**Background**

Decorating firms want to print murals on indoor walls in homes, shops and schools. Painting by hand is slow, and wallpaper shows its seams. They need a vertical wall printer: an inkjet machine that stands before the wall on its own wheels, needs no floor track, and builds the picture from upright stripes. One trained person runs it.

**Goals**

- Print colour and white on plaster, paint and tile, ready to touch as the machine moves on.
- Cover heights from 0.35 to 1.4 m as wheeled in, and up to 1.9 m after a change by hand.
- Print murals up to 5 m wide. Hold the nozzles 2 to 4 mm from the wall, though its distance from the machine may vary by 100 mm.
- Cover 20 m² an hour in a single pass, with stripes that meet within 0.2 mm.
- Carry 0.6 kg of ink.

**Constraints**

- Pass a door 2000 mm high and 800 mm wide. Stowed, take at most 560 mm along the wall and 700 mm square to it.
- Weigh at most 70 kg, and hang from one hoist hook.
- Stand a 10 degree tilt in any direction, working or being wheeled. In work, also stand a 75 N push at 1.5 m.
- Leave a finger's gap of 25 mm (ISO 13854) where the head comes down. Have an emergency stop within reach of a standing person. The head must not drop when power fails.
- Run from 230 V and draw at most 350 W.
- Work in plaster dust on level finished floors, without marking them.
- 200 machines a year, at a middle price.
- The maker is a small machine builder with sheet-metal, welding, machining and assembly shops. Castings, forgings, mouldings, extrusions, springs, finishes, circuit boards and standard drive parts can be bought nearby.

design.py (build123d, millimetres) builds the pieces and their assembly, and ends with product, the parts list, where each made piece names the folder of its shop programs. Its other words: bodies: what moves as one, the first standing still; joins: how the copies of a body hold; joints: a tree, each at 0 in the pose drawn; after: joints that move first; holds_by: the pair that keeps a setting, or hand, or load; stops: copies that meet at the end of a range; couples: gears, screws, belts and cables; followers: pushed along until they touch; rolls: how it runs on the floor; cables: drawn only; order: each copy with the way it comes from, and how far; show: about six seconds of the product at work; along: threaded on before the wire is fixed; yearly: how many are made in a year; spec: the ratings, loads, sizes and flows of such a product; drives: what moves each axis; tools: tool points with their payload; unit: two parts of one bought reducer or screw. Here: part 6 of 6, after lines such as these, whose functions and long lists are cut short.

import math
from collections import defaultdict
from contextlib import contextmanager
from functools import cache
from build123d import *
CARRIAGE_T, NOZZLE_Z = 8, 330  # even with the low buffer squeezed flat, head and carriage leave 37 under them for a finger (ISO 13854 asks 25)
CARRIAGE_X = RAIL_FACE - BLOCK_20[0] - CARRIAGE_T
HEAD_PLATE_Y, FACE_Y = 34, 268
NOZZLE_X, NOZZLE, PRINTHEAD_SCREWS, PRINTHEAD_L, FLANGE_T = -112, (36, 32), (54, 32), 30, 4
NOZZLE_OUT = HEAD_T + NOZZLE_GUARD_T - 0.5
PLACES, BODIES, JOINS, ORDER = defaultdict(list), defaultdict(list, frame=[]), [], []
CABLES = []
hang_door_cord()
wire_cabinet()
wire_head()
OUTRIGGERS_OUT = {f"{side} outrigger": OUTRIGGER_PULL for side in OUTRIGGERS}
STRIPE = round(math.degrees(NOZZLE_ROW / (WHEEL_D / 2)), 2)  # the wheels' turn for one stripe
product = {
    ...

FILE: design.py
    # Each servo gives 0.64 N m: 11 N m at the axle, which its driver holds to 8, and 159 N at the lift belt.
    "drives": [
        {"joint": "travel", "by": ["Travel gearmotor-1", "Travel gearmotor shaft-1"], "rated": 6, "peak": 8, "speed": 82},
        {"joint": "lift", "by": ["Lift gearmotor-1", "Lift gearmotor shaft-1"], "rated": 150, "peak": 260, "speed": 400, "brake": True},
        {"joint": "reach", "by": ["Reach stepper-1", "Reach lead screw-1"], "rated": 120, "peak": 200, "speed": 20},
    ],
    # The head is drawn; the payload is the ink in its tanks.
    "tools": [{"on": "Printhead-1", "at": [CARRIAGE_X + NOZZLE_X, FACE_Y + NOZZLE_OUT, NOZZLE_Z], "payload_kg": 0.66}],
    # 230 V, 1.6 A: fused and switched inlet, terminals, then the 24 V and 42 V supplies and, through the contactor, the 48 V supply.
    #   The three supplies, cabinet, mounting plate, deck and door each have an earth wire and a PE terminal of their own.
    # 48 V, 4.4 A, drive supply: two servo drivers (10 A, 20 A peak), each with a power and an encoder lead to its motor
    #   (6 A, 11 A at the set peak; 2.6 A from the rail). Nothing else hangs on this rail, which rises when the lift brakes.
    # 42 V, 1.2 A, head supply: through the print controller and the flex cable to the head board, and by two flat cables to the printhead.
    # 24 V, 4.5 A, logic supply (4.1 A drawn): computer (0.6 A), print controller (0.25 A) and interlock board.
    #   The board feeds fans, stirrer and switches (0.35 A). The stop buttons on cabinet and panel lie in series, in two channels.
    #   The first feeds contactor coil (0.1 A), lift brake (0.3 A), UV lamps (2 A) and the stepper driver (0.5 A; 1.7 A to the reach motor).
    #   The second enables the servo drivers. The brake's feed also passes the lift driver's brake contact, which opens at an alarm,
    #   without enable and without 48 V: either channel, or a limp motor, sets the brake with no software.
    #   A two-way surge diode across its coil lets it close quickly, and its plug fits no other output.
    #   Its inputs: four mast switches, two reach switches, the switching edges, the wall sensor, four jog buttons and the drivers' ready line.
    #   The outriggers' two reed contacts lie in series with the top switch's output, crimped to it at the mast plug. Each closes only with its bar
    #   right out: a bar that is in, or a broken lead, reads as the top of the stroke, and the lift can only go down.
    # 5 V, from the print controller: the lift encoder. From the head board: cross laser and, at 24 V, the two ultrasonic sensors.
    # The list also holds the door's restraint cord and the six ink tubes. A lead of several cores is one cable
    "cables": CABLES,
    "order": ORDER,
    "show": [
        {"move": OUTRIGGERS_OUT, "seconds": 0.8},
        {"move": {"reach": 35, "lift": 200}, "seconds": 1.8},
        {"light": True, "move": {"lift": 1000}, "seconds": 2},
        {"move": {"travel": STRIPE}, "seconds": 0.6},
        {"move": {"lift": 200}, "seconds": 2},
        {"move": {"travel": 2 * STRIPE}, "seconds": 0.6},
        {"move": {"lift": 1000}, "seconds": 2},
        {"move": {"reach": 10, "travel": 200}, "seconds": 1.5},
    ],
    "spec": {"grams": 52000, "volts": 230, "watts": 350},
}
